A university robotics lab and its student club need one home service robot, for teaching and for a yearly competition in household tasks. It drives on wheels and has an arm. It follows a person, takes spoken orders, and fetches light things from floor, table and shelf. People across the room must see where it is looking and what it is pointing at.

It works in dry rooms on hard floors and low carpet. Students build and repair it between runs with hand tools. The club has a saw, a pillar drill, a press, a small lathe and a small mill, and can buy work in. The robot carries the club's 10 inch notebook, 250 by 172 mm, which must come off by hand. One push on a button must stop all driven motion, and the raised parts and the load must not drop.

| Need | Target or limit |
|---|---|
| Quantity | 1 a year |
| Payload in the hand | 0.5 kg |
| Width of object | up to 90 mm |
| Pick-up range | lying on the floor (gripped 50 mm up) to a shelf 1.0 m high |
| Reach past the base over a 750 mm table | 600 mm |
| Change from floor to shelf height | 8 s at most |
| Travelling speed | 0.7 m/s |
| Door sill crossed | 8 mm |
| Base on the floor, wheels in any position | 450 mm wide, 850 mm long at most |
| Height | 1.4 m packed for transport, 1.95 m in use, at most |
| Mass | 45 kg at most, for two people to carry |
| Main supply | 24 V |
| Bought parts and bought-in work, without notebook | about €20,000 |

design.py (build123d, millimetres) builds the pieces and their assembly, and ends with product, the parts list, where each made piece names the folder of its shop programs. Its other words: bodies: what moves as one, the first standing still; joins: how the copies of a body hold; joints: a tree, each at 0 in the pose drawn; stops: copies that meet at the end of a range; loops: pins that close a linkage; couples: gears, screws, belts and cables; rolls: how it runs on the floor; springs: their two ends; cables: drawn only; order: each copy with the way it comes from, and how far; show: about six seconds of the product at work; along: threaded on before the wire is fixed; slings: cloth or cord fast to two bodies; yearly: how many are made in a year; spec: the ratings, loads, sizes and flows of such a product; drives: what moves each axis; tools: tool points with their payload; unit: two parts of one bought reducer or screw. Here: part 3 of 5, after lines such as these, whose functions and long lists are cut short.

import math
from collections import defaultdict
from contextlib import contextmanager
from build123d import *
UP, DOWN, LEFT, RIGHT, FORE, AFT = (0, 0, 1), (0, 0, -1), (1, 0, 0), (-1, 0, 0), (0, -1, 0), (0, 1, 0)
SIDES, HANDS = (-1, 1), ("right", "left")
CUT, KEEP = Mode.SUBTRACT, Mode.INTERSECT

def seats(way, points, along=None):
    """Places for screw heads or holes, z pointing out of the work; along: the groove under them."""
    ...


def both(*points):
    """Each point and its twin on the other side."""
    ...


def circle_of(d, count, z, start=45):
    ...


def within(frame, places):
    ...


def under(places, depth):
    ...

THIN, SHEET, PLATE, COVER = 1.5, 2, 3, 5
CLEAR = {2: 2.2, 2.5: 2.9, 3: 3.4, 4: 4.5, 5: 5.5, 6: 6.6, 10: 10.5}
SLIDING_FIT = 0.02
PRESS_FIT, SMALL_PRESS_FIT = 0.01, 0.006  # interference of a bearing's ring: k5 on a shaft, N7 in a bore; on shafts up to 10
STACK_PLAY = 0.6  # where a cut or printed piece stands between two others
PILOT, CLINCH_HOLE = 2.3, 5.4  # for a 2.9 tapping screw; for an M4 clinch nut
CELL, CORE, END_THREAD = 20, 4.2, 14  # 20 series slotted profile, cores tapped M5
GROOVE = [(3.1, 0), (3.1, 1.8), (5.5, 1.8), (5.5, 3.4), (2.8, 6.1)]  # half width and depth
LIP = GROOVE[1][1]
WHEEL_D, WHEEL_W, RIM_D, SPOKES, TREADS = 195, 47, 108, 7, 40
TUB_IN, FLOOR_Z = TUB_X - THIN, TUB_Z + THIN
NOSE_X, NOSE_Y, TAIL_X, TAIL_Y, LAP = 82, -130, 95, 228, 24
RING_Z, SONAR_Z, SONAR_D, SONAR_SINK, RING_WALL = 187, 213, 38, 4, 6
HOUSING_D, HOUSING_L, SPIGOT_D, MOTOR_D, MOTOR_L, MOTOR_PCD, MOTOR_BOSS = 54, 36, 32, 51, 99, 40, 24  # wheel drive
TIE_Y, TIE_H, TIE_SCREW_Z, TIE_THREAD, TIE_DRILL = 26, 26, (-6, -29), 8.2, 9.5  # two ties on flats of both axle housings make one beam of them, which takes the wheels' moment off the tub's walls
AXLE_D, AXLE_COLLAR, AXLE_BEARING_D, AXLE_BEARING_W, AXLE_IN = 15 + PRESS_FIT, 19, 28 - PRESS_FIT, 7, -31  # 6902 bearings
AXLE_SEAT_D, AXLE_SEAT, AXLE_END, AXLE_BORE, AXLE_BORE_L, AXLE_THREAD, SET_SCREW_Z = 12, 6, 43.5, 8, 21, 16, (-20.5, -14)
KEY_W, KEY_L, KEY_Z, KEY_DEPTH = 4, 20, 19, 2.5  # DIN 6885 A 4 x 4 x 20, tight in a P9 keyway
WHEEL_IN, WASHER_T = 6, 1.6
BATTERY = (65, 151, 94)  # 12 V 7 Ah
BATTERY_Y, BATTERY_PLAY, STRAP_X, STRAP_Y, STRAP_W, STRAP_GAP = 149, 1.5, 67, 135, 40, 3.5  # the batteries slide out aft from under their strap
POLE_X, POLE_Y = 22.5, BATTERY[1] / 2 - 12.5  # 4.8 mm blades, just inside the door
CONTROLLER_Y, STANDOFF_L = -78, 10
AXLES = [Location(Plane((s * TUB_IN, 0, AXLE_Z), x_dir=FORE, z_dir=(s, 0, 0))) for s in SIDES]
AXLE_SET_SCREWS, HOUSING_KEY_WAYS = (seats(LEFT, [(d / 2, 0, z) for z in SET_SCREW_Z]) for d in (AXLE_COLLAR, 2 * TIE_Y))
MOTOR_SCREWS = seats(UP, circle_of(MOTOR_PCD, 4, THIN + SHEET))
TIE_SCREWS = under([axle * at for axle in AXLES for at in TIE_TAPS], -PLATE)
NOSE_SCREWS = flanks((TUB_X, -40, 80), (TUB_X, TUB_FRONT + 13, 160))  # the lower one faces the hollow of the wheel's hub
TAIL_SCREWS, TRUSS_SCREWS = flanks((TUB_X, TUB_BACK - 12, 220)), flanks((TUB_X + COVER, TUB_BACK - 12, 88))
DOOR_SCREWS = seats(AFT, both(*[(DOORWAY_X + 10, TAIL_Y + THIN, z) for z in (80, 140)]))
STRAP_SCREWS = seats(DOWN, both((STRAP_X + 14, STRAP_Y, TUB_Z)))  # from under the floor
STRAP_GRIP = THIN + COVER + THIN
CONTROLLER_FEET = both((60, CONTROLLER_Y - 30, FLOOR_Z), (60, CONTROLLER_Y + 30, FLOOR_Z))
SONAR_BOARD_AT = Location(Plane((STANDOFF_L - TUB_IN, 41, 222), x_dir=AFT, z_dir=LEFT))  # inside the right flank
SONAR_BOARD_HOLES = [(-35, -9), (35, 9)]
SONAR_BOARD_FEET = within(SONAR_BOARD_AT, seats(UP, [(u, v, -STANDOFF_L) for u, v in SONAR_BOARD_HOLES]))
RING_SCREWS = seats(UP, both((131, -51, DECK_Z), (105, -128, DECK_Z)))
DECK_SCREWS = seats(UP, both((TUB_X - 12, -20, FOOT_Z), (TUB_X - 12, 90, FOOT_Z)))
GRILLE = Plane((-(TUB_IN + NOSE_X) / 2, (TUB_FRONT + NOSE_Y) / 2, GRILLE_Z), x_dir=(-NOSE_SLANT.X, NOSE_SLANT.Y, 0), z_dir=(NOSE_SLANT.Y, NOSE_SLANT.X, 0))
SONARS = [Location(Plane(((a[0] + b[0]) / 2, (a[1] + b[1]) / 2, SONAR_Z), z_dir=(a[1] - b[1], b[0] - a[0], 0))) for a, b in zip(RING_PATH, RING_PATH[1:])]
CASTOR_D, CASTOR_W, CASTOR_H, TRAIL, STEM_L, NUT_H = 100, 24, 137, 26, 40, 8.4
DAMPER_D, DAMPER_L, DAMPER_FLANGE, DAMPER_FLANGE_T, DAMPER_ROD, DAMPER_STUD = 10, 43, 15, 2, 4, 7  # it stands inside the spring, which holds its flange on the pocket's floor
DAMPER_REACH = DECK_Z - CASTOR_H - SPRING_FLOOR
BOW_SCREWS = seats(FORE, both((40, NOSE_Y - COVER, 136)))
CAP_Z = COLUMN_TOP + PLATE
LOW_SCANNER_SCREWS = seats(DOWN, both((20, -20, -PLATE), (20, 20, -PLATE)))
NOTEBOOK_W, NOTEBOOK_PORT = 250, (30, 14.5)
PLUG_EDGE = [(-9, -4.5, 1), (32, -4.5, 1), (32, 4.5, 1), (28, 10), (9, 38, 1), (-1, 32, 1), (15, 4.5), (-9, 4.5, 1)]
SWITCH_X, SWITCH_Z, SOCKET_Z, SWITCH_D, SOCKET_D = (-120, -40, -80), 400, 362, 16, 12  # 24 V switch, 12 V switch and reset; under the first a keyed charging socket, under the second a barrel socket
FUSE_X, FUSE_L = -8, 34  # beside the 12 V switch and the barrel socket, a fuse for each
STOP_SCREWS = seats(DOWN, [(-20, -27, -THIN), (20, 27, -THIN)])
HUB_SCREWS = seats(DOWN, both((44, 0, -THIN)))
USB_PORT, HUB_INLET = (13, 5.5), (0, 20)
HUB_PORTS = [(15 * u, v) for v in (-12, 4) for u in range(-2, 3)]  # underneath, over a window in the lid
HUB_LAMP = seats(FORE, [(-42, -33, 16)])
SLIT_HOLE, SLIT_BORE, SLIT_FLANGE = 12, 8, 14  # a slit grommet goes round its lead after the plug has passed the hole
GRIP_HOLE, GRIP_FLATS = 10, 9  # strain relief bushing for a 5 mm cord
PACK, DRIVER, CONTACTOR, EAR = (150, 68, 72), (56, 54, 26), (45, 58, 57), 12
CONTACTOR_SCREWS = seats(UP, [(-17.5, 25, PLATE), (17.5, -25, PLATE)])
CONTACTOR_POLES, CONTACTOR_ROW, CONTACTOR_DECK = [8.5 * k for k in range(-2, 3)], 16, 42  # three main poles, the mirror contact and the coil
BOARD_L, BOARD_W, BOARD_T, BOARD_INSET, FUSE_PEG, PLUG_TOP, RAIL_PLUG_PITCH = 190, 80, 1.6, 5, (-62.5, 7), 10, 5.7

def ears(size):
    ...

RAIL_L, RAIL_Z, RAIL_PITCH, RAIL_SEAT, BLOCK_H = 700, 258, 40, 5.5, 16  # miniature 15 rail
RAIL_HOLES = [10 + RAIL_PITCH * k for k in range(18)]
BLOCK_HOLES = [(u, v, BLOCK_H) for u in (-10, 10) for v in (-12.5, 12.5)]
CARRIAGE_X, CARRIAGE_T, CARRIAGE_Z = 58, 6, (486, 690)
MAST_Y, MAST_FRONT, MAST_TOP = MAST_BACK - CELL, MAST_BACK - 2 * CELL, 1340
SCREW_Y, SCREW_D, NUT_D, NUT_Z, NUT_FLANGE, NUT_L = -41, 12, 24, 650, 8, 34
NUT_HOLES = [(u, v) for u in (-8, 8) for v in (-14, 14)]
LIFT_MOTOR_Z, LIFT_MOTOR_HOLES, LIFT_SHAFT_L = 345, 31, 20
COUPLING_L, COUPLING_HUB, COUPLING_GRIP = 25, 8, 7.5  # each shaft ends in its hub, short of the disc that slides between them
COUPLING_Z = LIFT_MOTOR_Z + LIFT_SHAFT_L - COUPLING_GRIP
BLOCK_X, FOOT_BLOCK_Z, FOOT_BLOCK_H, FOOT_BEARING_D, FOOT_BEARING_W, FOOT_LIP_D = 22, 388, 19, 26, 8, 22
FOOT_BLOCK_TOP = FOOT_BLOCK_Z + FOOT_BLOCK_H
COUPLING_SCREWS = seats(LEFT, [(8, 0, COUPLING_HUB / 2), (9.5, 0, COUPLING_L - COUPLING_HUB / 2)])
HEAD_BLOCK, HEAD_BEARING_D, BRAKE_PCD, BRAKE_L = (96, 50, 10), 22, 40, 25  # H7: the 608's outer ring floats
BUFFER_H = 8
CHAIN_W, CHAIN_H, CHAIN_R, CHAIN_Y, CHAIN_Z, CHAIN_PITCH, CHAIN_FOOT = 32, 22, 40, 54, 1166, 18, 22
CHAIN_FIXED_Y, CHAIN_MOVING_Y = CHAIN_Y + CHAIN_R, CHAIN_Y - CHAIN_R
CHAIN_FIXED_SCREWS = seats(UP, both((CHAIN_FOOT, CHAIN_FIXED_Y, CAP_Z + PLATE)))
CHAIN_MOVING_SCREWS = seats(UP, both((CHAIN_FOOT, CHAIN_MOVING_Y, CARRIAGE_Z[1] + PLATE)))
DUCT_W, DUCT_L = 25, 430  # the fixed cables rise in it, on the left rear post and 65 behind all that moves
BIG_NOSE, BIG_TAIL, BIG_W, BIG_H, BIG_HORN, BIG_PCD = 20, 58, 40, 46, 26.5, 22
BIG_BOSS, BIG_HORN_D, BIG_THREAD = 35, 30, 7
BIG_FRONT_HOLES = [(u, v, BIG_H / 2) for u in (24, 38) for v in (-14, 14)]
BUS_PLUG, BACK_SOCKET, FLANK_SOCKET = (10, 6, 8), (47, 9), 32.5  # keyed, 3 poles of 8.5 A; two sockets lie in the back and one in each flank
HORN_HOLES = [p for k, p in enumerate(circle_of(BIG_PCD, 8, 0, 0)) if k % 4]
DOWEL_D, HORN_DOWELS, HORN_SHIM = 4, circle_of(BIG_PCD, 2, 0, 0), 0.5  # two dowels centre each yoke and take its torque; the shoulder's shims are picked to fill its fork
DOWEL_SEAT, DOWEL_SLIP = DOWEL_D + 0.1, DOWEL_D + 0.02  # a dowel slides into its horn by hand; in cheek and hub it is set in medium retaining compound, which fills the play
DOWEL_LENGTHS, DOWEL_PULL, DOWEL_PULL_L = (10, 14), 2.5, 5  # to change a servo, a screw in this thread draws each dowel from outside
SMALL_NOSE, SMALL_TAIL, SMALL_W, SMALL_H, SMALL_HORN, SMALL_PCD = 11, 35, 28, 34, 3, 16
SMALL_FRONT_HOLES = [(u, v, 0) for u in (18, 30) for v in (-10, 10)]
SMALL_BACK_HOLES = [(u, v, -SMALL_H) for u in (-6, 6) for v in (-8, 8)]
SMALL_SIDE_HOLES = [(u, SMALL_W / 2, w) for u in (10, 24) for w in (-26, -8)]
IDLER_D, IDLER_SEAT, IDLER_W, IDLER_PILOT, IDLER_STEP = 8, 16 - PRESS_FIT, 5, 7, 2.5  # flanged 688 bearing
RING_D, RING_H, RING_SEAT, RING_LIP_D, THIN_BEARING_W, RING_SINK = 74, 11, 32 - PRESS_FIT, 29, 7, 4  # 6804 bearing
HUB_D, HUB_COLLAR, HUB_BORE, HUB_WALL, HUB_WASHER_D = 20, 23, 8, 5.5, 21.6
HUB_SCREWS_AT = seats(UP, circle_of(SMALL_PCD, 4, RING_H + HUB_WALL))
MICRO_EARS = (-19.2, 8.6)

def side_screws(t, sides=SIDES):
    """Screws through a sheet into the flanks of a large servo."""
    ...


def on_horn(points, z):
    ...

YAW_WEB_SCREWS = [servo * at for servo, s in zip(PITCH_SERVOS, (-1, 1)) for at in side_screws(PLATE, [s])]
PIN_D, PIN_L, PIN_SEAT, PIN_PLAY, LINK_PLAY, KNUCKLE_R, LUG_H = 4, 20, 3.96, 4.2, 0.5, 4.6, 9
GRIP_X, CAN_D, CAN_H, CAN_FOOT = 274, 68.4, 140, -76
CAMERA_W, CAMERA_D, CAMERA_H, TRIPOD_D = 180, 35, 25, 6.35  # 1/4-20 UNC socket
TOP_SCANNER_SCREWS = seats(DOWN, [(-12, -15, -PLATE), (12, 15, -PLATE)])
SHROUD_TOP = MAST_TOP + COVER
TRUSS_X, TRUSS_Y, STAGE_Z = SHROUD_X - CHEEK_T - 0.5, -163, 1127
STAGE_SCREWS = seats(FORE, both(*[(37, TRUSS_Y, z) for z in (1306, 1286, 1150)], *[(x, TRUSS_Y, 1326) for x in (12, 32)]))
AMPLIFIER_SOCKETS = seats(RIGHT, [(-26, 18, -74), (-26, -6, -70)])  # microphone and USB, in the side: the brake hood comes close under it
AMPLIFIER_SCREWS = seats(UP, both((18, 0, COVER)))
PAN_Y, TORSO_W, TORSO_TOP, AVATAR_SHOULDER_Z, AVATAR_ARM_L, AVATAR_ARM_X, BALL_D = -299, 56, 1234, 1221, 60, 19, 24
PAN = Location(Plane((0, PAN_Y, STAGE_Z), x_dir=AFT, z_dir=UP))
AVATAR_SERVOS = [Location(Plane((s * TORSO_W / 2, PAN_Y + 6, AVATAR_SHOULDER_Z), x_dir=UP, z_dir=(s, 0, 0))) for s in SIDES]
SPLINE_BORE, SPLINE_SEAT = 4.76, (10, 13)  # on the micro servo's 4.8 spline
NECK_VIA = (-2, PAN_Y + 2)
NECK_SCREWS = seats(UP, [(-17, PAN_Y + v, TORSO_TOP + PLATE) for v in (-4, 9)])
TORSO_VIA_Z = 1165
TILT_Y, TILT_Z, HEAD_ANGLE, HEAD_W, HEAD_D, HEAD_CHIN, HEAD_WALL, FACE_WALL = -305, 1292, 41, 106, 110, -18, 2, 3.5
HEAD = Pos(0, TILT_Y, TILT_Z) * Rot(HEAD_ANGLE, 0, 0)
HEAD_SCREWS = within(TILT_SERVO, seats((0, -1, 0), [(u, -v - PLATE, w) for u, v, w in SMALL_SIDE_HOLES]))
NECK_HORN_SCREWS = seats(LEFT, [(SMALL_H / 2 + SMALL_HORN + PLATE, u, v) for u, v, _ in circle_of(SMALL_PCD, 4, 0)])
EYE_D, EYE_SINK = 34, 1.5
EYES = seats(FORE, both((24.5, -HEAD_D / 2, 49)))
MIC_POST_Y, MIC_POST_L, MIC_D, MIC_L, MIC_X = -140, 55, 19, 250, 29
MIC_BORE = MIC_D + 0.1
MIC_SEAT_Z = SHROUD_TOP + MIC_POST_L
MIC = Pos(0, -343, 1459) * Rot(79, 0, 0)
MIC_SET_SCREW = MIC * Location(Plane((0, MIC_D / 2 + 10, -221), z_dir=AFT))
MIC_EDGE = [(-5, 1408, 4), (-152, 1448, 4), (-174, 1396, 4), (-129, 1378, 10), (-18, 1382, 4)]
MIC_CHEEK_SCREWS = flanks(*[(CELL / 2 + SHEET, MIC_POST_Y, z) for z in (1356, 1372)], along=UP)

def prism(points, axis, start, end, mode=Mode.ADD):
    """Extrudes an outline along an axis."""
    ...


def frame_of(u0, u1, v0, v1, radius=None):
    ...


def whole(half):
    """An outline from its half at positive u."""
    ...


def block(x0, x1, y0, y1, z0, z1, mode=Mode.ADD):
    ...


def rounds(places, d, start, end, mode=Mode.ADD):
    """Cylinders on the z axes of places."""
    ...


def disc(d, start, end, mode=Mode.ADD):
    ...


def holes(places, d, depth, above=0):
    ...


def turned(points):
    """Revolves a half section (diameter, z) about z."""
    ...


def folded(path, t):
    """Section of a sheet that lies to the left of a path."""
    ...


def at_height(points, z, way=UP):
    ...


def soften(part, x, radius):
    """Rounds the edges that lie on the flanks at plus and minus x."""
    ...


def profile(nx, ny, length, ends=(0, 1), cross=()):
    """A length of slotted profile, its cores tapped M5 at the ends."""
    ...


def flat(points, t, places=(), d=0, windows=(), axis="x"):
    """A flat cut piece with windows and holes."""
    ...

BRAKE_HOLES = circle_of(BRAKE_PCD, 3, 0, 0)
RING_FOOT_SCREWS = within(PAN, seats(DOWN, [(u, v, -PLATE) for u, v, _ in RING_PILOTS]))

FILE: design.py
def make_avatar_stage():
    low = STAGE_Z - PLATE
    windows = [[(0, 1258, 2), (-29, 1205, 2), (0, 1150, 2), (29, 1205, 2)]]
    windows += [[(s * u, v, 2) for u, v in corners] for s in SIDES for corners in ([(30, 1314), (6, 1314), (30, 1248)],)]
    with BuildPart() as stage:
        prism(folded([(PAN_Y - RING_D / 2, low), (TRUSS_Y + PLATE, low), (TRUSS_Y + PLATE, MAST_TOP - 2)], PLATE), "x", -TRUSS_X, TRUSS_X)
        for window in windows:
            prism(window, "y", TRUSS_Y, TRUSS_Y + PLATE, CUT)
        prism(frame_of(-SMALL_W / 2 - 1, SMALL_W / 2 + 1, PAN_Y - SMALL_NOSE - 1, PAN_Y + SMALL_TAIL + 1, 1.5), "z", low, STAGE_Z, CUT)
        prism(frame_of(-11, 11, -245, -200, 8), "z", low, STAGE_Z, CUT)
        holes(STAGE_SCREWS + RING_FOOT_SCREWS, CLEAR[3], PLATE)
    return stage.part

MICRO_SCREWS = seats(UP, [(u, 0, SHEET) for u in MICRO_EARS])


def make_torso():
    half, foot, wall = TORSO_W / 2, STAGE_Z + RING_H, 3
    with BuildPart() as torso:
        prism(frame_of(-half, half, PAN_Y - half - 1, PAN_Y + half + 1, 6), "z", foot + 1, TORSO_TOP)
        fillet(torso.edges().group_by(Axis.Z)[-1], 2)
        rounds([PAN], HUB_COLLAR, RING_H, RING_H + 1)
        prism(frame_of(wall - half, half - wall, PAN_Y - half + 1, PAN_Y + half - 1, 4), "z", foot + HUB_WALL, TORSO_TOP - 8, CUT)
        holes(at_height([(0, PAN_Y)], TORSO_TOP), HUB_WASHER_D + 1, 8)
        holes(within(PAN, HUB_SCREWS_AT), CLEAR[2] + 0.2, HUB_WALL)
        holes(NECK_SCREWS, PILOT, 11)
        holes(seats(AFT, [(0, PAN_Y + half + 1, TORSO_VIA_Z)]), 12, wall)  # cable way
        for servo in AVATAR_SERVOS:
            with Locations(servo * Pos(-5.3, 0, -9)):
                Box(23.4, 12.8, 18, mode=CUT)
            holes(within(servo, MICRO_SCREWS), 1.7, 7)
    return torso.part


def make_avatar_arm():
    with BuildPart() as arm:
        disc(15, 10, AVATAR_ARM_X + 5)
        rounds(seats(RIGHT, [(0, 0, AVATAR_ARM_X)]), 10, 0, AVATAR_ARM_L - BALL_D / 2 + 3)
        with PolarLocations(7.5, 6):
            with Locations((0, 0, AVATAR_ARM_X + 3)):
                Cylinder(3, 4)
        disc(SPLINE_BORE, *SPLINE_SEAT, CUT)
        disc(CLEAR[2], 13, 16, CUT)
        disc(5, 16, AVATAR_ARM_X + 5, CUT)
    return arm.part


def make_avatar_hand():
    with BuildPart() as hand:
        Sphere(BALL_D / 2, rotation=(0, 90, 0))
        rounds(seats(LEFT, [(0, 0, 0)]), 10.4, BALL_D / 2 - 3, BALL_D, CUT)
    return hand.part


def make_neck_bracket():
    out, near, far = SMALL_H / 2 + SMALL_HORN + PLATE, PAN_Y - 11, PAN_Y + 15
    with BuildPart() as neck:
        prism(folded([(-out, TORSO_TOP), (out, TORSO_TOP), (out, TILT_Z + 14)], PLATE), "y", TILT_Y - 14, far)
        prism([(near, TORSO_TOP), (far, TORSO_TOP), (far, TORSO_TOP + 18), (TILT_Y + 14, TILT_Z + 14, 13), (TILT_Y - 14, TILT_Z + 14, 13), (TILT_Y - 14, TILT_Z - 20), (near, TORSO_TOP + 18)], "x", -out, out, KEEP)
        holes(NECK_SCREWS, CLEAR[3], PLATE)
        holes(within(HEAD, NECK_HORN_SCREWS), CLEAR[2], PLATE)
        holes(seats(LEFT, [(out, TILT_Y, TILT_Z)]), HUB_BORE + 0.2, PLATE)
        holes(at_height([NECK_VIA], TORSO_TOP + PLATE), SLIT_HOLE, PLATE)
    return neck.part


def make_head():
    x, y, top = HEAD_W / 2, HEAD_D / 2, HEAD_CHIN + HEAD_D
    with BuildPart() as head:
        block(-x, x, -y, y, HEAD_CHIN, top)
        fillet(head.edges(), 1)
        block(HEAD_WALL - x, x - HEAD_WALL, FACE_WALL - y, y - HEAD_WALL, HEAD_CHIN + HEAD_WALL, top - HEAD_WALL, CUT)
        block(-28, 28, FACE_WALL - y, y - HEAD_WALL, HEAD_CHIN, 0, CUT)
        block(-15, 15, SMALL_W / 2, y - 1, 4, 30)
        holes(HEAD_SCREWS, CLEAR[2.5], PLATE)
        holes(HEAD_SCREWS, 6, 0, y)
        holes(EYES, EYE_D + STACK_PLAY, EYE_SINK)
        holes(seats(FORE, [(0, -y, 33)]), 6, FACE_WALL)
    return head.part


def make_eye():
    with BuildPart() as eye:
        disc(EYE_D, -EYE_SINK, SHEET - EYE_SINK)
    return eye.part


def make_microphone_post():
    return profile(1, 1, MIC_POST_L)


def make_microphone_cheek():
    return flat(frame_of(MIC_POST_Y - 10, MIC_POST_Y + 18, SHROUD_TOP + 3, MIC_SEAT_Z + 4, 6), SHEET, MIC_CHEEK_SCREWS[:2], CLEAR[4])


def make_microphone_holder():
    inner = MIC_X - 4
    post = at_height([(0, MIC_POST_Y)], MIC_SEAT_Z + PLATE)
    with BuildPart() as holder:
        prism(MIC_EDGE, "x", -MIC_X, MIC_X)
        soften(holder, MIC_X, 2.5)
        prism([(-10, 1405), (-160, 1446), (-190, 1396), (-129, 1370), (-23, 1375)], "x", -inner, inner, CUT)
        prism([(-118, MIC_SEAT_Z), (-118, 1435.5), (-147, 1443.5), (-160, 1408), (-156, MIC_SEAT_Z)], "x", -CELL / 2, CELL / 2)
        prism([(-118, MIC_SEAT_Z + 6), (-118, 1435.5), (-147, 1443.5), (-160, 1408), (-159, MIC_SEAT_Z + 6)], "x", -15, 15)
        holes([MIC], MIC_BORE, MIC_L)
        holes([MIC_SET_SCREW], 5, 12, 8)
        holes(post, CLEAR[5], PLATE)
        holes(post, 10.5, 0, 60)
    return holder.part


# ================================================================ bought parts
CAP_HEADS = {2: (3.8, 2, 1.5), 2.5: (4.5, 2.5, 2), 3: (5.5, 3, 2.5), 4: (7, 4, 3), 5: (8.5, 5, 4), 6: (10, 6, 5)}  # diameter, height, key
BUTTON_HEADS = {2.5: (4.7, 1.4, 1.5), 3: (5.7, 1.65, 2), 4: (7.6, 2.2, 2.5), 5: (9.5, 2.75, 3), 6: (10.5, 3.3, 4), TRIPOD_D: (11, 3.3, 4)}
TAPPING_HEADS = {2.2: (4.2, 1.8), 2.9: (5.5, 2.4)}


def hexagon(flats, start, end, mode=Mode.ADD):
    prism([p[:2] for p in circle_of(flats / math.cos(math.pi / 6), 6, 0, 0)], "z", start, end, mode)


def make_cap_screw(d, length):
    head, height, key = CAP_HEADS[d]
    with BuildPart() as screw:
        turned([(0, -length), (0.76 * d, -length), (d, 0.12 * d - length), (d, 0), (head, 0), (head, 0.9 * height), (head - 0.2 * height, height), (0, height)])
        hexagon(key, 0.45 * height, height, CUT)
    return screw.part


def make_button_screw(d, length):
    head, height, key = BUTTON_HEADS[d]
    with BuildPart() as screw:
        turned([(0, -length), (0.76 * d, -length), (d, 0.12 * d - length), (d, 0), (head, 0), (head, 0.15 * height), (0.8 * head, 0.65 * height), (1.25 * key, height), (0, height)])
        hexagon(key, 0.4 * height, height, CUT)
    return screw.part


def make_tapping_screw(d, length):
    head, height = TAPPING_HEADS[d]
    with BuildPart() as screw:
        turned([(0, -length), (0.2 * d, -length), (d, 0.8 * d - length), (d, 0), (head, 0), (head, 0.58 * height), (0.66 * head, height), (0, height)])
        block(-0.25 * head, 0.25 * head, -0.3, 0.3, 0.45 * height, height, CUT)
        block(-0.3, 0.3, -0.25 * head, 0.25 * head, 0.45 * height, height, CUT)
    return screw.part


def make_set_screw(d, length):
    with BuildPart() as screw:
        turned([(0, -length), (0.76 * d, -length), (d, 0.12 * d - length), (d, 0), (0, 0)])
        hexagon(d / 2, -d / 2, 0, CUT)
    return screw.part


def make_stem_nut():
    with BuildPart() as nut:
        hexagon(16, 0, NUT_H)
        turned([(0, NUT_H), (15, NUT_H), (12.8, NUT_H + 3), (0, NUT_H + 3)])
        disc(10, 0, NUT_H + 3, CUT)
    return nut.part


def make_clinch_nut():
    with BuildPart() as nut:
        turned([(4, -0.9), (CLINCH_HOLE, -0.9), (CLINCH_HOLE, 0), (7.9, 0), (7.9, 2), (4, 2)])
    return nut.part


def make_insert():
    with BuildPart() as insert:
        turned([(4, -8), (5, -8), (5, 0), (4, 0)])
    return insert.part


def make_slot_nut():
    with BuildPart() as nut:
        prism(whole([(2.95, -0.2), (2.95, -LIP), (5, -LIP), (5, -3.4), (3.6, -4.8)]), "x", -5, 8)
        with Locations((5, 0, 1.5 - GROOVE[-1][1])):  # the sprung ball presses on the groove's floor, and keeps the nut where it is put
            Sphere(1.5)
        disc(4, -5, 0, CUT)
    return nut.part


def make_standoff():
    with BuildPart() as standoff:
        hexagon(5.5, 0, STANDOFF_L)
        disc(3, 0, STANDOFF_L, CUT)
    return standoff.part


def make_tube(inside, outside, length):
    with BuildPart() as tube:
        turned([(inside, 0), (outside, 0), (outside, length), (inside, length)])
    return tube.part


BEARINGS = {"688": (8, 10.6, 16, 5), "6706": (30, 32.5, 37, 4), "608": (8, 12.5, 22, 7), "6804": (20, 23.8, 32, 7), "6902": (15, 19.2, 28, 7), "7000": (10, 16.5, 26, 8)}  # bore, inner ring, outside, width


def make_inner_ring(size):
    bore, ring, _, width = BEARINGS[size]
    return make_tube(bore, ring, width)


def make_outer_ring(size):
    _, ring, outside, width = BEARINGS[size]
    return make_tube(ring + 0.1, outside, width)


def make_flanged_ring(size):
    _, ring, outside, width = BEARINGS[size]
    with BuildPart() as outer:
        turned([(ring + 0.1, 0), (outside + 2, 0), (outside + 2, 1), (outside, 1), (outside, width - 0.3), (outside - 0.6, width), (ring + 0.1, width)])
    return outer.part


def make_dowel(d, length):
    edge = d / 10
    with BuildPart() as dowel:
        turned([(0, 0), (d - 2 * edge, 0), (d, edge), (d, length - edge), (d - 2 * edge, length), (0, length)])
    return dowel.part


def make_pull_dowel(length):
    with BuildPart() as dowel:
        add(make_dowel(DOWEL_D + PRESS_FIT, length))  # m6
        holes(at_height([(0, 0)], length), DOWEL_PULL, DOWEL_PULL_L)
        block(DOWEL_D / 2 - 0.15, DOWEL_D, -1, 1, 0, length, CUT)  # the flat lets the air out of a blind hole
    return dowel.part


def make_pin():
    with BuildPart() as pin:
        turned([(0, 0), (PIN_D - 0.8, 0), (PIN_D, 0.4), (PIN_D, PIN_L - 0.4), (PIN_D - 0.8, PIN_L), (0, PIN_L)])
        with Locations((0, 0, PIN_L / 4)), PolarLocations(PIN_D / 2, 3):  # the ridges beside the grooves stand to 4.25 and bite into the nylon
            Box(0.6, 0.4, PIN_L / 2, mode=CUT)
    return pin.part


def make_key():
    with BuildPart() as key:
        with BuildSketch(Plane.YZ):
            SlotOverall(KEY_L, KEY_W, rotation=90)
        extrude(amount=KEY_W)
    return key.part


def make_buffer():
    with BuildPart() as buffer:
        turned([(0, -BUFFER_H), (8.4, -BUFFER_H), (10, 0), (0, 0)])
    return buffer.part


def make_cord_grip():
    with BuildPart() as grip:
        turned([(5, -8.4), (GRIP_HOLE - 1.8, -8.4), (GRIP_HOLE + 1, -2.1), (GRIP_HOLE - 0.2, -2.1), (GRIP_HOLE - 0.2, 0), (5, 0)])
        block(-7, 7, 0.1 - GRIP_FLATS / 2, GRIP_FLATS / 2 - 0.1, -9, 0, KEEP)
        turned([(5, 0), (13, 0), (13, 5.6, 0.8), (5, 5.6)])
    return grip.part


def make_grommet(hole, bore, flange, panel=PLATE):
    with BuildPart() as grommet:
        turned([(bore, 2, 0.4), (flange, 2, 0.8), (flange, 0), (hole, 0), (hole, -panel), (flange, -panel), (flange, -panel - 2, 0.8), (bore, -panel - 2, 0.4)])
    return grommet.part


def make_tyre():
    middle, out = WHEEL_IN + WHEEL_W / 2, WHEEL_IN + WHEEL_W
    with BuildPart() as tyre:
        turned([(RIM_D, WHEEL_IN + 4), (RIM_D + 24, WHEEL_IN, 20), (WHEEL_D, WHEEL_IN, 17), (WHEEL_D, out, 17), (RIM_D + 24, out, 20), (RIM_D, out - 4)])
        for s in SIDES:
            for z in (middle + s * 4, middle + s * 13):
                add(Pos(0, 0, z - 1) * make_tube(WHEEL_D - 8, WHEEL_D + 2, 2), mode=CUT)
            for start, end, reach, shift in ((5, 12, 3.5, 0.25), (14, 25, 8, 0.75)):
                with Locations((0, 0, middle + s * (start + end) / 2)), PolarLocations(WHEEL_D / 2, TREADS, (shift + s / 4) * 360 / TREADS):
                    Box(2 * reach, 3, end - start, mode=CUT)
    return tyre.part


def make_wheel_hub():
    out, end = WHEEL_IN + WHEEL_W - 4, AXLE_END + 0.5
    with BuildPart() as hub:
        turned([(AXLE_SEAT_D, AXLE_SEAT), (22, AXLE_SEAT), (22, 24), (RIM_D - 10, 24), (RIM_D - 10, WHEEL_IN + 4), (RIM_D, WHEEL_IN + 4), (RIM_D, out), (RIM_D - 10, out),
                (RIM_D - 12, 27), (28, 27), (28, end), (AXLE_SEAT_D, end)])
        with Locations((0, 0, (27 + end) / 2)), PolarLocations(RIM_D / 4 + 4, SPOKES, 5):
            Box(RIM_D / 2 - 17, 5, end - 27)
        block(0, AXLE_SEAT_D / 2 + 1.8, -KEY_W / 2, KEY_W / 2, AXLE_SEAT, end, CUT)
    return hub.part


def make_gearmotor():
    with BuildPart() as motor:
        turned([(0, -MOTOR_L), (36, -MOTOR_L), (36, 12 - MOTOR_L), (42, 12 - MOTOR_L), (42, -36), (MOTOR_D, -36), (MOTOR_D, 0), (MOTOR_BOSS - 0.04, 0), (MOTOR_BOSS - 0.04, 3), (0, 3)])
        holes(seats(UP, [(0, 0, 3)]), AXLE_BORE + 0.1, 15)
        holes(seats(UP, circle_of(MOTOR_PCD, 4, 0)), 4, 8)
    return motor.part


def make_gearmotor_shaft():
    with BuildPart() as shaft:
        disc(AXLE_BORE - 0.01, -12, 24)
        block(3, 5, -4, 4, 10, 24, CUT)
    return shaft.part


def make_battery():
    width, length, height = BATTERY
    with BuildPart() as battery:
        prism(frame_of(-width / 2, width / 2, -length / 2, length / 2, 3), "z", 0, height)
        for s in SIDES:
            block(s * POLE_X - 2.4, s * POLE_X + 2.4, POLE_Y - 0.4, POLE_Y + 0.4, height, height + 6)
    return battery.part


def make_battery_fuse():
    with BuildPart() as fuse:
        prism(frame_of(-7, 7, -6, 6, 2), "z", 0, 20)
        block(-5.5, 5.5, -2, 2, 20, 24)
        block(-2.4, 2.4, -0.38, 0.38, 0, 7, CUT)  # the receptacle closes on the 0.8 blade
    return fuse.part


def make_wheel_controller():
    with BuildPart() as board:
        prism(frame_of(-66, 66, -36, 36, 3), "z", 0, BOARD_T)
        block(-36, 36, -8, 22, BOARD_T, 6)
        with Locations((0, 7, 12)), GridLocations(7, 1, 11, 1):
            Box(2, 30, 12)
        block(-30, 30, 26, 35, BOARD_T, 13)
        block(-44, 44, -34, -27, BOARD_T, 9)
        rounds(at_height([(-47, 5), (47, 5)], BOARD_T), 13, 0, 20)
        holes(at_height([(x, y - CONTROLLER_Y) for x, y, _ in CONTROLLER_FEET], BOARD_T), 3.2, BOARD_T)
    return board.part


def make_sonar_board():
    with BuildPart() as board:
        prism(frame_of(-40, 40, -14, 14, 2), "z", 0, BOARD_T)
        block(-28, 28, -13, -6, BOARD_T, 9)
        block(-24, -6, -3, 12, BOARD_T, 14)
        block(12, 26, 4, 11, BOARD_T, 9)
        holes(at_height(SONAR_BOARD_HOLES, BOARD_T), 3.2, BOARD_T)
    return board.part


def make_speaker():
    with BuildPart() as speaker:
        turned([(0, -20), (26, -20), (26, -12), (50, -3), (56, -3), (56, 0), (47, 0), (20, -8), (0, -7)])
    return speaker.part


def make_sonar():
    with BuildPart() as sonar:
        turned([(0, -SONAR_SINK - 5), (22, -SONAR_SINK - 5), (22, -SONAR_SINK), (SONAR_D, -SONAR_SINK), (SONAR_D, 0), (SONAR_D - 3, 0), (SONAR_D - 3, -0.8), (0, -0.8)])
    return sonar.part


CASTOR_AXLE = Location(Plane((TRAIL, 0, CASTOR_D / 2 - CASTOR_H), z_dir=AFT))


def make_castor_head():
    with BuildPart() as head:
        turned([(0, -18), (10, -18), (10, -9), (34, -9), (34, -3), (22, 0), (10, 0), (10, STEM_L), (0, STEM_L)])
    return head.part


def make_castor_fork():
    low, gap = CASTOR_D / 2 - CASTOR_H, CASTOR_W / 2 + 2
    with BuildPart() as fork:
        prism([(-17, -14), (22, -14, 8), (TRAIL + 12, low - 9, 9), (TRAIL - 9, low - 9, 9), (-17, -30, 8)], "y", -gap - SHEET, gap + SHEET)
        block(-40, 60, -gap, gap, low - 20, -18, CUT)
        disc(30, -14, -9)
        disc(10.1, -18, -9, CUT)
        rounds([CASTOR_AXLE], 8, -gap, gap)
        rounds([CASTOR_AXLE * Pos(0, 0, s * (gap + 4)) for s in SIDES], 13, -2, 2)
    return fork.part


def make_castor_cap():
    gap = CASTOR_W / 2 + 2 + SHEET
    with BuildPart() as cap:
        prism([(-21, -11, 7), (26, -11, 14), (32, -42, 4), (4, -42, 4), (-6, -30, 6), (-21, -30, 2)], "y", -gap - PLATE, gap + PLATE)
        block(-40, 60, -gap, gap, -50, -30, CUT)
        prism([(-17, -14), (22, -14), (27, -36), (-17, -36)], "y", -gap, gap, CUT)
        disc(30, -14, -9, CUT)
    return cap.part


def make_castor_wheel():
    half, rim = CASTOR_W / 2, CASTOR_D - 16
    with BuildPart() as wheel:
        turned([(8.1, -half - 1.8), (20, -half - 1.8), (20, -3), (rim - 8, -3), (rim - 8, -half), (rim, -half), (rim, half), (rim - 8, half), (rim - 8, 3), (20, 3), (20, half + 1.8), (8.1, half + 1.8)])
        with PolarLocations(rim / 4 + 3, 6):
            Box(rim / 2 - 12, 3, CASTOR_W - 4)
    return wheel.part


def make_castor_tyre():
    half = CASTOR_W / 2
    with BuildPart() as tyre:
        turned([(CASTOR_D - 16, -half), (CASTOR_D, -half, 6), (CASTOR_D, half, 6), (CASTOR_D - 16, half)])
    return tyre.part


def make_damper():
    with BuildPart() as damper:
        turned([(0, -2), (DAMPER_D - 1, -2), (DAMPER_D, -1.5), (DAMPER_D, 0), (DAMPER_FLANGE, 0), (DAMPER_FLANGE, DAMPER_FLANGE_T), (DAMPER_D, DAMPER_FLANGE_T),
                (DAMPER_D, DAMPER_L - 0.5), (DAMPER_D - 1, DAMPER_L), (0, DAMPER_L)])
        holes(at_height([(0, 0)], DAMPER_L), DAMPER_ROD + 0.1, DAMPER_L - 4)
    return damper.part


def make_damper_rod():
    with BuildPart() as rod:
        disc(DAMPER_ROD, DAMPER_L - 16, DAMPER_REACH)
        disc(8, DAMPER_REACH - 2, DAMPER_REACH)
        disc(3, DAMPER_REACH, DAMPER_REACH + DAMPER_STUD)
    return rod.part


def make_rail():
    with BuildPart() as rail:
        prism(whole([(7.5, 0), (7.5, 5.5), (6.3, 6.5), (6.3, 7.5), (7.5, 8.5), (7.5, 10)]), "x", 0, RAIL_L)
        screws = at_height([(u, 0) for u in RAIL_HOLES], RAIL_SEAT)
        holes(screws, 3.5, RAIL_SEAT)
        holes(screws, 6, 0, 5)
    return rail.part


def make_rail_block():
    with BuildPart() as piece:
        block(-13.5, 13.5, -16, 16, 4, BLOCK_H)
        block(-21, 21, -15.5, 15.5, 4, BLOCK_H - 0.5)
        prism(whole([(7.55, 0), (7.55, 5.55), (6.35, 6.55), (6.35, 7.45), (7.55, 8.45), (7.55, 10.05)]), "x", -21, 21, CUT)
        holes(seats(UP, BLOCK_HOLES), 3, 4.6)
    return piece.part


SCREW_END, SCREW_FOOT, SCREW_HEAD, LOCK_THREAD = COUPLING_Z + COUPLING_L - COUPLING_GRIP, FOOT_BLOCK_TOP - 2 * FOOT_BEARING_W, CAP_Z + 1, 8


def make_ball_screw():
    brake = CAP_Z + HEAD_BLOCK[2]
    with BuildPart() as screw:
        turned([(0, SCREW_END), (8, SCREW_END), (8, SCREW_FOOT - LOCK_THREAD), (10, SCREW_FOOT - LOCK_THREAD), (10, SCREW_FOOT), (10 + SMALL_PRESS_FIT, SCREW_FOOT), (10 + SMALL_PRESS_FIT, FOOT_BLOCK_TOP), (SCREW_D, FOOT_BLOCK_TOP), (SCREW_D, SCREW_HEAD),
                (8 + SMALL_PRESS_FIT, SCREW_HEAD), (8 + SMALL_PRESS_FIT, brake - 1), (6, brake - 1), (6, brake + 16), (0, brake + 16)])
        block(2.5, 4, -3, 3, brake, brake + 16, CUT)
        block(3.5, 5, -3, 3, SCREW_END, SCREW_END + COUPLING_GRIP, CUT)
    return screw.part


def make_ball_nut():
    with BuildPart() as nut:
        disc(40, 0, NUT_FLANGE)
        block(-15, 15, -20, 20, 0, NUT_FLANGE, KEEP)
        disc(NUT_D - 0.02, NUT_FLANGE, NUT_L)
        disc(SCREW_D + 0.1, 0, NUT_L, CUT)
        holes(at_height(NUT_HOLES, NUT_FLANGE), CLEAR[4], NUT_FLANGE)
    return nut.part


def make_lock_nut():
    with BuildPart() as nut:
        turned([(10, -7), (16, -7), (16, 0), (10, 0)])
        for s in SIDES:
            block(s * 7, s * 9, -6, 6, -7, -1, CUT)
    return nut.part


def make_coupling():
    low, high = COUPLING_HUB, COUPLING_L - COUPLING_HUB
    with BuildPart() as coupling:
        turned([(0, low), (5, low), (5, 0), (20, 0), (20, low), (19, low), (19, high), (20, high), (20, COUPLING_L), (8, COUPLING_L), (8, high), (0, high)])
        holes(COUPLING_SCREWS, 4, 8, 2)
    return coupling.part


def make_lift_motor():
    with BuildPart() as motor:
        prism(frame_of(-21, 21, -21, 21, 5), "z", -78, 0)
        disc(36, -93, -78)
        disc(22, 0, 2)
        holes(seats(UP, [(0, 0, 2)]), 5.1, 14)
        holes(seats(UP, circle_of(LIFT_MOTOR_HOLES * math.sqrt(2), 4, 0)), 3, 6)
    return motor.part


def make_lift_motor_shaft():
    with BuildPart() as shaft:
        disc(5, -12, LIFT_SHAFT_L)
        block(2, 3, -3, 3, 6, LIFT_SHAFT_L, CUT)
    return shaft.part


def make_brake():
    with BuildPart() as brake:
        turned([(12, 0), (46, 0), (46, 2), (45, 2), (45, 8), (46, 8), (46, BRAKE_L), (12, BRAKE_L), (12, 6.1), (32.2, 6.1), (32.2, 1.9), (12, 1.9)])
        holes(at_height(BRAKE_HOLES, BRAKE_L), 3.2, BRAKE_L)
    return brake.part


def make_brake_rotor():
    with BuildPart() as rotor:
        turned([(6, 2), (32, 2), (32, 6), (10.5, 6), (10.5, 12), (6, 12)])
        block(2.5, 4, -2, 2, 2, 12)
    return rotor.part


def make_limit_switch():
    with BuildPart() as switch:
        block(-6, 6, -12, 12, -7, 0)
        disc(CLEAR[4], -7, 0, CUT)
    return switch.part


def make_cable_chain():
    ends = ((CHAIN_FIXED_Y, CAP_Z), (CHAIN_MOVING_Y, CARRIAGE_Z[1]))
    links = [Pos(0, y, z) for y, low in ends for z in range(CHAIN_Z - CHAIN_PITCH // 2, low + 20, -CHAIN_PITCH)]
    links += [Pos(0, CHAIN_Y, CHAIN_Z) * Rot(a, 0, 0) * Pos(0, CHAIN_R, 0) for a in range(15, 180, 25)]
    with BuildPart() as chain:
        for wall, mode in ((0, Mode.ADD), (THIN, CUT)):
            half = CHAIN_H / 2 - wall
            with BuildSketch(Plane.YZ):
                with Locations((CHAIN_Y, CHAIN_Z)):
                    Circle(CHAIN_R + half)
                    Circle(CHAIN_R - half, mode=CUT)
                    Rectangle(200, 200, align=(Align.CENTER, Align.MAX), mode=CUT)
                for y, low in ends:
                    with Locations((y, low)):
                        Rectangle(2 * half, CHAIN_Z - low, align=(Align.CENTER, Align.MIN))
            if not wall:
                for y, low in ends:
                    block(-CHAIN_FOOT - 5, CHAIN_FOOT + 5, y - half, y + half, low, low + PLATE)
            extrude(amount=CHAIN_W / 2 - wall, both=True, mode=mode)
        with Locations(*links):
            Box(CHAIN_W - 10, CHAIN_H + 4, 7, mode=CUT)
        with Locations(*[at * Pos(s * CHAIN_W / 2, 0, 0) for at in links for s in SIDES]):
            Box(1.6, CHAIN_H + 4, 1, mode=CUT)
        holes(CHAIN_FIXED_SCREWS + CHAIN_MOVING_SCREWS, CLEAR[3], PLATE)
    return chain.part


def make_cable_duct():
    half = DUCT_W / 2
    with BuildPart() as duct:
        prism(frame_of(-half, half, -half, half, 1.5), "z", 0, DUCT_L)
        prism(frame_of(1 - half, half - 1, 1 - half, half - 1), "z", 0, DUCT_L, CUT)
    return duct.part


def make_big_servo():
    half, (length, width, depth) = BIG_H / 2, BUS_PLUG
    with BuildPart() as case:
        disc(2 * BIG_NOSE, -half, half)
        prism([(0, -BIG_W / 2), (BIG_TAIL, -BIG_W / 2, 3), (BIG_TAIL, BIG_W / 2, 3), (0, BIG_W / 2)], "z", -half, half)
        turned([(0, half), (BIG_BOSS - SLIDING_FIT, half), (BIG_BOSS - SLIDING_FIT, half + 1.5), (BIG_BOSS - 1, half + 2), (0, half + 2)])
        disc(BIG_HORN_D + 0.1, half - 6, BIG_HORN, CUT)
        holes(seats(DOWN, [(0, 0, -half)]), IDLER_D, IDLER_PILOT)
        holes(seats(DOWN, [(0, 0, -half)]), 3, IDLER_PILOT + BIG_THREAD)
        holes(side_screws(0) + seats(UP, BIG_FRONT_HOLES), 3, BIG_THREAD)
        for s in SIDES:
            with Locations((BACK_SOCKET[0], s * BACK_SOCKET[1], -half)):
                Box(length, width, 2 * depth, mode=CUT)
            with Locations((FLANK_SOCKET, s * BIG_W / 2, 0)):
                Box(length, 2 * depth, width, mode=CUT)
    return case.part


def make_big_horn():
    with BuildPart() as horn:
        turned([(0, BIG_H / 2 - 6), (BIG_HORN_D, BIG_H / 2 - 6), (BIG_HORN_D, BIG_HORN - 0.5), (BIG_HORN_D - 1, BIG_HORN), (0, BIG_HORN)])
        holes(on_horn(HORN_HOLES, BIG_HORN), 3, BIG_THREAD)
        holes(on_horn(HORN_DOWELS, BIG_HORN), DOWEL_SLIP, BIG_THREAD + 0.5)
    return horn.part


def make_small_servo(tail):
    with BuildPart() as case:
        prism(frame_of(-SMALL_NOSE, tail, -SMALL_W / 2, SMALL_W / 2, 2), "z", -SMALL_H, 0)
        holes([Location()], 8.1, 8)
        holes(seats(UP, SMALL_FRONT_HOLES) + seats(DOWN, SMALL_BACK_HOLES), 2.5, 6)
        holes(seats(FORE, [(u, -v, w) for u, v, w in SMALL_SIDE_HOLES]), 2.5, 4)
        block(tail - 3, tail, -8, 8, -22, -17, CUT)  # bus sockets
    return case.part


def make_small_horn():
    with BuildPart() as horn:
        turned([(0, -8), (8, -8), (8, 0.4), (HUB_D, 0.4), (HUB_D, SMALL_HORN), (HUB_BORE - 0.04, SMALL_HORN), (HUB_BORE - 0.04, SMALL_HORN + 1.6), (HUB_BORE - 0.8, SMALL_HORN + 2), (0, SMALL_HORN + 2)])
        holes(seats(UP, circle_of(SMALL_PCD, 4, SMALL_HORN)), 2, SMALL_HORN)
    return horn.part


def make_micro_servo():
    with BuildPart() as case:
        block(-16.7, 6.1, -6.1, 6.1, -17, 5)
        block(-21.5, 10.9, -6.1, 6.1, 0, SHEET)
        disc(11.6, 5, 9)
        disc(4.9, 3, 9, CUT)
        holes(MICRO_SCREWS, 2.3, SHEET)
    return case.part


def make_micro_output():
    with BuildPart() as output:
        disc(4.8, 3, 13)
        disc(2, 8, 13, CUT)
    return output.part


def make_depth_camera():
    front = -CAMERA_D / 2
    with BuildPart() as camera:
        prism(frame_of(-CAMERA_W / 2, CAMERA_W / 2, 0, CAMERA_H, 11), "y", front, -front)
        fillet(camera.edges().group_by(Axis.Y)[0] + camera.edges().group_by(Axis.Y)[-1], 2)
        block(-9, 9, front, front + 1.5, 0, CAMERA_H, CUT)
        prism(frame_of(14, 56, 4, CAMERA_H - 4, 8), "y", front, front + 1, CUT)
        holes(seats(FORE, [(-32, front, CAMERA_H / 2)]), 17, 1)
        holes(seats(FORE, both((76, front, CAMERA_H / 2))), 2.5, 2)
        holes(seats(DOWN, [(0, 0, 0)]), TRIPOD_D, 8)
    return camera.part


def make_camera_window():
    with BuildPart() as window:
        prism(frame_of(14, 56, 4, CAMERA_H - 4, 8), "y", 0.3 - CAMERA_D / 2, 1 - CAMERA_D / 2)
        holes(seats(FORE, [(x, -CAMERA_D / 2, CAMERA_H / 2) for x in (24, 43)]), 8, 0.6)
    return window.part


def make_camera_lens():
    with BuildPart() as lens:
        rounds(seats(FORE, [(-32, -CAMERA_D / 2, CAMERA_H / 2)]), 17, -1, -0.3)
        holes(seats(FORE, [(-32, -CAMERA_D / 2, CAMERA_H / 2)]), 10, 0.6)
    return lens.part


def make_low_scanner():
    with BuildPart() as scanner:
        prism(frame_of(-30, 30, -30, 30, 5), "z", 0, 36)
        turned([(0, 36), (56, 36), (50, 64), (50, 76), (46, 76), (44, 87), (0, 87)])
        holes(under(LOW_SCANNER_SCREWS, PLATE), 3, 7)
    return scanner.part


def make_low_scanner_rim():
    with BuildPart() as rim:
        prism(frame_of(-28, 28, -28, 28, 20), "z", 65, 76)
        disc(50, 65, 76, CUT)
    return rim.part


def make_top_scanner():
    with BuildPart() as scanner:
        prism(frame_of(-25, 25, -25, 25, 4), "z", 0, 38)
        turned([(0, 38), (46, 38), (41, 69, 2), (0, 69)])
        holes(under(TOP_SCANNER_SCREWS, PLATE), 3, 7)
    return scanner.part


def make_microphone():
    with BuildPart() as microphone:
        turned([(0, -MIC_L), (MIC_D, -MIC_L), (MIC_D, -188), (MIC_D + 3, -188), (MIC_D + 3, -168), (MIC_D, -167), (MIC_D, 0, 2), (0, 0)])
        with Locations(*[(s * MIC_D / 2, 0, -12 - 9 * k) for k in range(12) for s in SIDES]):
            Box(2, 8, 3, mode=CUT)
    return microphone.part


def make_amplifier():
    with BuildPart() as box:
        block(-26, 26, -19, 19, -62, 0)
        block(-26, 26, -19, 34, -86, -62)
        holes(under(AMPLIFIER_SCREWS, COVER), 3, 7)
        holes(AMPLIFIER_SOCKETS, 7, 8)
    return box.part


def make_notebook():
    with BuildPart() as notebook:
        prism([(0, 0), (165, 0), (172, 14, 2), (170, 20, 2), (12, 20), (12, 196, 3), (0, 196, 3)], "x", -NOTEBOOK_W / 2, NOTEBOOK_W / 2)
        with Locations(*both((NOTEBOOK_W / 2, *NOTEBOOK_PORT))):
            Box(18, *USB_PORT, mode=CUT)
        block(-110, 110, 25, 115, 19, 20, CUT)
        block(-112, 112, 11, 12, 40, 184, CUT)
    return notebook.part


def make_angle_plug():
    with BuildPart() as plug_:
        prism(PLUG_EDGE, "x", -8, 0)
        with Locations((4.5, 0, 0)):
            Box(9, *USB_PORT)
    return plug_.part


def make_stop_base():
    with BuildPart() as base:
        prism(frame_of(-34, 34, -34, 34, 6), "z", 0, 24)
        prism([(-13, 0), (13, 0), (13, 27, 12.9), (-13, 27, 12.9)], "x", -35, -34)  # the arch round the cable's entry
        holes(under(STOP_SCREWS, THIN), 4, 8)
        holes(seats(RIGHT, [(-35, 0, 14)]), 16, 11)
    return base.part


def make_stop_lid():
    with BuildPart() as lid:
        prism(frame_of(-34, 34, -34, 34, 6), "z", 24, 49)
        fillet(lid.edges().group_by(Axis.Z)[-1], 2)
    return lid.part


def make_stop_collar():
    with BuildPart() as collar:
        disc(28, 49, 64)
    return collar.part


def make_stop_head():
    with BuildPart() as head:
        turned([(0, 64), (30, 64), (31, 73), (40, 75), (40, 81, 4), (0, 83)])
    return head.part


def make_usb_hub():
    with BuildPart() as hub:
        prism(frame_of(-50, 50, -34, 34, 3.5), "z", 0, 36)
        fillet(hub.edges().group_by(Axis.Z)[-1], 3)
        prism(frame_of(-46, 46, 8, 25, 2), "y", -34, -33, CUT)
        with Locations((2, -33, 16)), GridLocations(22, 1, 3, 1):
            Box(USB_PORT[0], 18, USB_PORT[1], mode=CUT)
        with Locations(*HUB_PORTS):
            Box(*USB_PORT, 18, mode=CUT)
        block(41, 50, -4.3, 4.3, 12, 20, CUT)  # to the notebook
        holes(at_height([HUB_INLET], 0, DOWN), 6.3, 9)
        holes(under(HUB_SCREWS, THIN), 4, 8)
    return hub.part


def make_hub_lamp():
    with BuildPart() as lamp:
        rounds(HUB_LAMP, 6, 0, 1.5)
    return lamp.part


def make_bus_adapter():
    with BuildPart() as adapter:
        prism(frame_of(-24, 24, -9, 9, 2), "z", 0, 15)
        block(-24, -19, -4, 4, 6, 9, CUT)
        block(8, 18, -3, 3, 9, 15, CUT)
    return adapter.part


def make_contactor():
    width, length, height = CONTACTOR
    with BuildPart() as contactor:
        prism(whole([(length / 2, 0), (length / 2, PLATE), (21, PLATE), (21, CONTACTOR_DECK), (11, CONTACTOR_DECK), (11, height, 1)]), "x", -width / 2, width / 2)
        holes(at_height([(u, s * CONTACTOR_ROW) for u in CONTACTOR_POLES for s in SIDES], CONTACTOR_DECK), 6.5, 5)
        holes(CONTACTOR_SCREWS, CLEAR[4], PLATE)
    return contactor.part

def make_eared_box(size, fins=0):
    length, width, height = size
    with BuildPart() as box:
        prism(frame_of(-length / 2, length / 2, -width / 2, width / 2, 3), "z", 0, height)
        block(-length / 2 - EAR, length / 2 + EAR, -12, 12, 0, PLATE)
        holes(ears(size), CLEAR[4], PLATE)
        if fins:
            with Locations((0, 0, height)), GridLocations(6, 1, fins, 1):
                Box(3, width, 12, mode=CUT)
    return box.part


def make_panel_switch():
    with BuildPart() as switch:
        turned([(0, -26), (SWITCH_D, -26), (SWITCH_D, 0), (SWITCH_D + 3, 0), (SWITCH_D + 2, 2), (12, 2), (12, 4), (0, 4)])
    return switch.part


def make_charging_socket():
    with BuildPart() as socket:
        turned([(0, -14), (SOCKET_D, -14), (SOCKET_D, 0), (13.8, 0), (13.8, 1.5), (12.8, 2), (6.3, 2), (6.3, -8), (2, -8), (2, 0), (0, 0)])
        with Locations((0, 0, -16)), GridLocations(1, 8, 1, 2):
            Box(2.2, 0.4, 4.5)
    return socket.part


def make_keyed_socket():
    """Its three contacts are sleeves, sunk in the insulator."""
    with BuildPart() as socket:
        turned([(0, -16), (SWITCH_D, -16), (SWITCH_D, 0), (19, 0), (19, 2), (SWITCH_D, 2), (SWITCH_D, 8), (13, 8), (13, 3), (0, 3)])
        block(-1, 1, 5.2, 7, 3, 8)
        holes(seats(UP, circle_of(6.5, 3, 3, 30)), 2.6, 9)
    return socket.part


def make_panel_fuse():
    with BuildPart() as holder:
        turned([(0, 5 - FUSE_L), (9.5, 5 - FUSE_L), (9.5, -12), (SOCKET_D, -12), (SOCKET_D, 0), (15, 0), (15, 2), (11, 2), (11, 6, 0.8), (0, 6)])
        block(-4, 4, -0.6, 0.6, 4.5, 6, CUT)
        block(-1.4, 1.4, -0.25, 0.25, -FUSE_L, 5 - FUSE_L)
        block(4.5, 5, -1.4, 1.4, -24, -16)
    return holder.part


def make_panel_nut(d, flats, height):
    with BuildPart() as nut:
        hexagon(flats, 0, height)
        disc(d, 0, height, CUT)
    return nut.part


def make_canister():
    with BuildPart() as can:
        turned([(0, 3), (CAN_D - 3, 3), (CAN_D - 3, 0), (CAN_D, 0), (CAN_D, CAN_H - 10), (CAN_D + 2, CAN_H - 10), (CAN_D + 2, CAN_H), (CAN_D - 4, CAN_H), (CAN_D - 4, CAN_H - 2), (0, CAN_H - 2)])
    return can.part


# ================================================================ putting it together, step by step
PLACES, BODIES, JOINS, STEPS, IN_HAND = defaultdict(list), defaultdict(list), [], [[]], ["base"]
HERE = [Location()]


def xyz(v):
    return [round(c, 4) + 0 for c in Vector(v)]


def towards(frame, way=UP):
    """A direction of a frame, in the robot's axes."""
    return xyz((frame * Pos(way)).position - frame.position)


def behind(places, grip):
    """Seats on the far side of what a screw passes through."""
    return [at * Pos(0, 0, -grip) * Rot(180, 0, 0) for at in places]


def new(name, places=HERE, body=None):
    """Places copies of a piece on a body and gives their names."""
    names = [f"{name}-{len(PLACES[name]) + k + 1}" for k in range(len(places))]
    PLACES[name] += places
    BODIES[body or IN_HAND[-1]] += names
    return names


def step(names, way=None, travel=40, **how):
    STEPS[-1].append({"put": names, **({"from": xyz(way), "travel": travel} if way else how)})
    return names


def put(name, places=HERE, way=None, travel=40):
    return step(new(name, places), way, travel)


def fit(name, places, travel=15, way=UP):
    """Puts each copy in along its own axis; those that come the same way go in together."""
    names, ways = new(name, places), defaultdict(list)
    for copy, at in zip(names, places):
        ways[tuple(towards(at, way))].append(copy)
    for direction, copies_ in ways.items():
        step(copies_, direction, travel)
    return names


def screws(head, d, length, places, sunk=0):
    size = f"{d}x{length}" if head in ("Tapping", "Tripod") else f"M{d}x{length}"
    return fit(f"{head} screw {size}", places, length + sunk + 2)


def slot_nuts(places, grip, way, travel):
    return put("Slot nut", under(places, grip), way, travel)


def join(names, others, how):
    JOINS.extend([a, b, how] for a, b in zip(names, others * len(names) if len(others) == 1 else others))
    return names


def bearing(size, at, inner, outer, way):
    """A ball bearing, each ring on its own body."""
    return step(new(f"Inner ring {size}", [at], inner) + new(f"Outer ring {size}", [at], outer), way, 15)


@contextmanager
def on(body):
    IN_HAND.append(body)
    yield
    IN_HAND.pop()


@contextmanager
def aside(name, way=None, travel=40, **how):
    """What is built on the bench first and then goes in as one."""
    STEPS.append([])
    yield
    steps = STEPS.pop()
    STEPS[-1].append({"group": name, "steps": steps})
    step(["@" + name], way, travel, **how)


def build_base():
    tub = put("Base tub")
    join(fit("Clinch nut", behind(DECK_SCREWS, PLATE + SHEET + THIN)), tub, "press")
    for side, axle in zip(HANDS, AXLES):
        out, wheel = towards(axle), f"{side} wheel"
        with aside(f"{side} motor", path=[xyz(Vector(out) * -2), [0, -160, 0]]):
            housing = put("Axle housing", [axle])
            motor = [axle * Pos(0, 0, -HOUSING_L)]
            step(new("Gearmotor", motor) + new("Gearmotor shaft", motor, wheel), -Vector(out), 30)
        with aside(f"{side} axle", out, 45), on(wheel):
            shaft = put("Axle", [axle])
            for z, s in ((AXLE_IN, -1), (THIN - AXLE_BEARING_W, 1)):
                inner, outer = step(new("Inner ring 6902", [axle * Pos(0, 0, z)]) + new("Outer ring 6902", [axle * Pos(0, 0, z)], "base"), Vector(out) * s, 55)
                join([inner, outer], shaft + housing, "press")
            join(fit("Key", [axle * Pos(AXLE_SEAT_D / 2 - KEY_DEPTH, 0, KEY_Z)], way=LEFT), shaft, "press")
        fit("Bearing retainer", [axle], 50)
        screws("Cap", 4, 45, within(axle, MOTOR_SCREWS))
        with on(wheel):
            screws("Set", 5, 6, under(within(axle, AXLE_SET_SCREWS), 0.5), 22)
    for y, way in ((-TIE_Y - PLATE, FORE), (TIE_Y, AFT)):
        put("Axle tie", [Pos(0, y, 0)], way, 230)
    screws("Button", 5, 10, TIE_SCREWS)
    standoffs(seats(UP, CONTROLLER_FEET), THIN)
    board("Wheel controller", Pos(0, CONTROLLER_Y, FLOOR_Z + STANDOFF_L), seats(UP, CONTROLLER_FEET))
    with aside("sonar board", path=[[30, 0, 0], [0, 0, 50]]):
        fit("Standoff", SONAR_BOARD_FEET)
        board("Sonar board", SONAR_BOARD_AT, SONAR_BOARD_FEET)
    screws("Button", 3, 6, behind(SONAR_BOARD_FEET, THIN))
    with aside("front wall", FORE, 80):
        wall = put("Front wall")
        join(fit("Clinch nut", behind(NOSE_SCREWS, 2 * THIN) + behind(BOW_SCREWS, COVER + THIN), 6), wall, "press")
        join(fit("Speaker", [Location(GRILLE) * Pos(0, 0, -THIN)], 25, DOWN), wall, "glue")
    screws("Button", 4, 6, NOSE_SCREWS)
    put("Battery frame", way=UP, travel=200)
    with aside("battery strap", UP, 200):
        strap = put("Battery strap")
        join(fit("Clinch nut", behind(STRAP_SCREWS, STRAP_GRIP), 6), strap, "press")
        above = seats(DOWN, both((BATTERY[0] / 2, STRAP_Y, FLOOR_Z + BATTERY[2] + STRAP_GAP)), LEFT)
        beside = [at for s in SIDES for at in seats((-s, 0, 0), [(s * (BATTERY[0] + STRAP_GAP), STRAP_Y, FLOOR_Z + BATTERY[2] / 2)], UP)]
        join(put("Battery pad", above + beside, AFT, STRAP_W + 5), strap, "glue")
    screws("Button", 4, 10, STRAP_SCREWS)
    with aside("rear wall", AFT, 90):
        wall = put("Rear wall")
        join(fit("Clinch nut", behind(TAIL_SCREWS + DOOR_SCREWS, 2 * THIN) + behind(TRUSS_SCREWS, COVER + 2 * THIN), 6), wall, "press")
    screws("Button", 4, 6, TAIL_SCREWS)
    with aside("deck", UP, 70):
        ring = put("Sonar ring")
        join(fit("Sonar", SONARS), ring, "glue")
        put("Deck", way=UP)
        screws("Tapping", 2.9, 13, RING_SCREWS)


def standoffs(feet, sheet):
    fit("Standoff", feet)
    screws("Button", 3, 6, behind(feet, sheet))


def board(name, at, feet):
    fit(name, [at], 200)
    screws("Button", 3, 6, under(feet, -STANDOFF_L - BOARD_T))


def build_batteries():
    """They go into the finished robot from behind, under the arch of the rear castor plate."""
    for s, side in zip(SIDES, HANDS):
        at = Pos(s * BATTERY[0] / 2, BATTERY_Y, FLOOR_Z)
        with aside(f"{side} battery", AFT, 300):
            battery = put("Battery", [at])
            join(fit("Battery fuse", [at * Pos(-POLE_X, POLE_Y, BATTERY[2])]), battery, "press")  # its sprung receptacle is pushed onto the plus blade by hand
    with aside("battery door", path=[[0, 10, 0], [0, 0, -50]]):
        door = put("Battery door")
        join(fit("Battery pad", seats(FORE, both((BATTERY[0] / 2, TAIL_Y, FLOOR_Z + BATTERY[2] / 2)), LEFT)), door, "glue")
    screws("Button", 4, 6, DOOR_SCREWS)
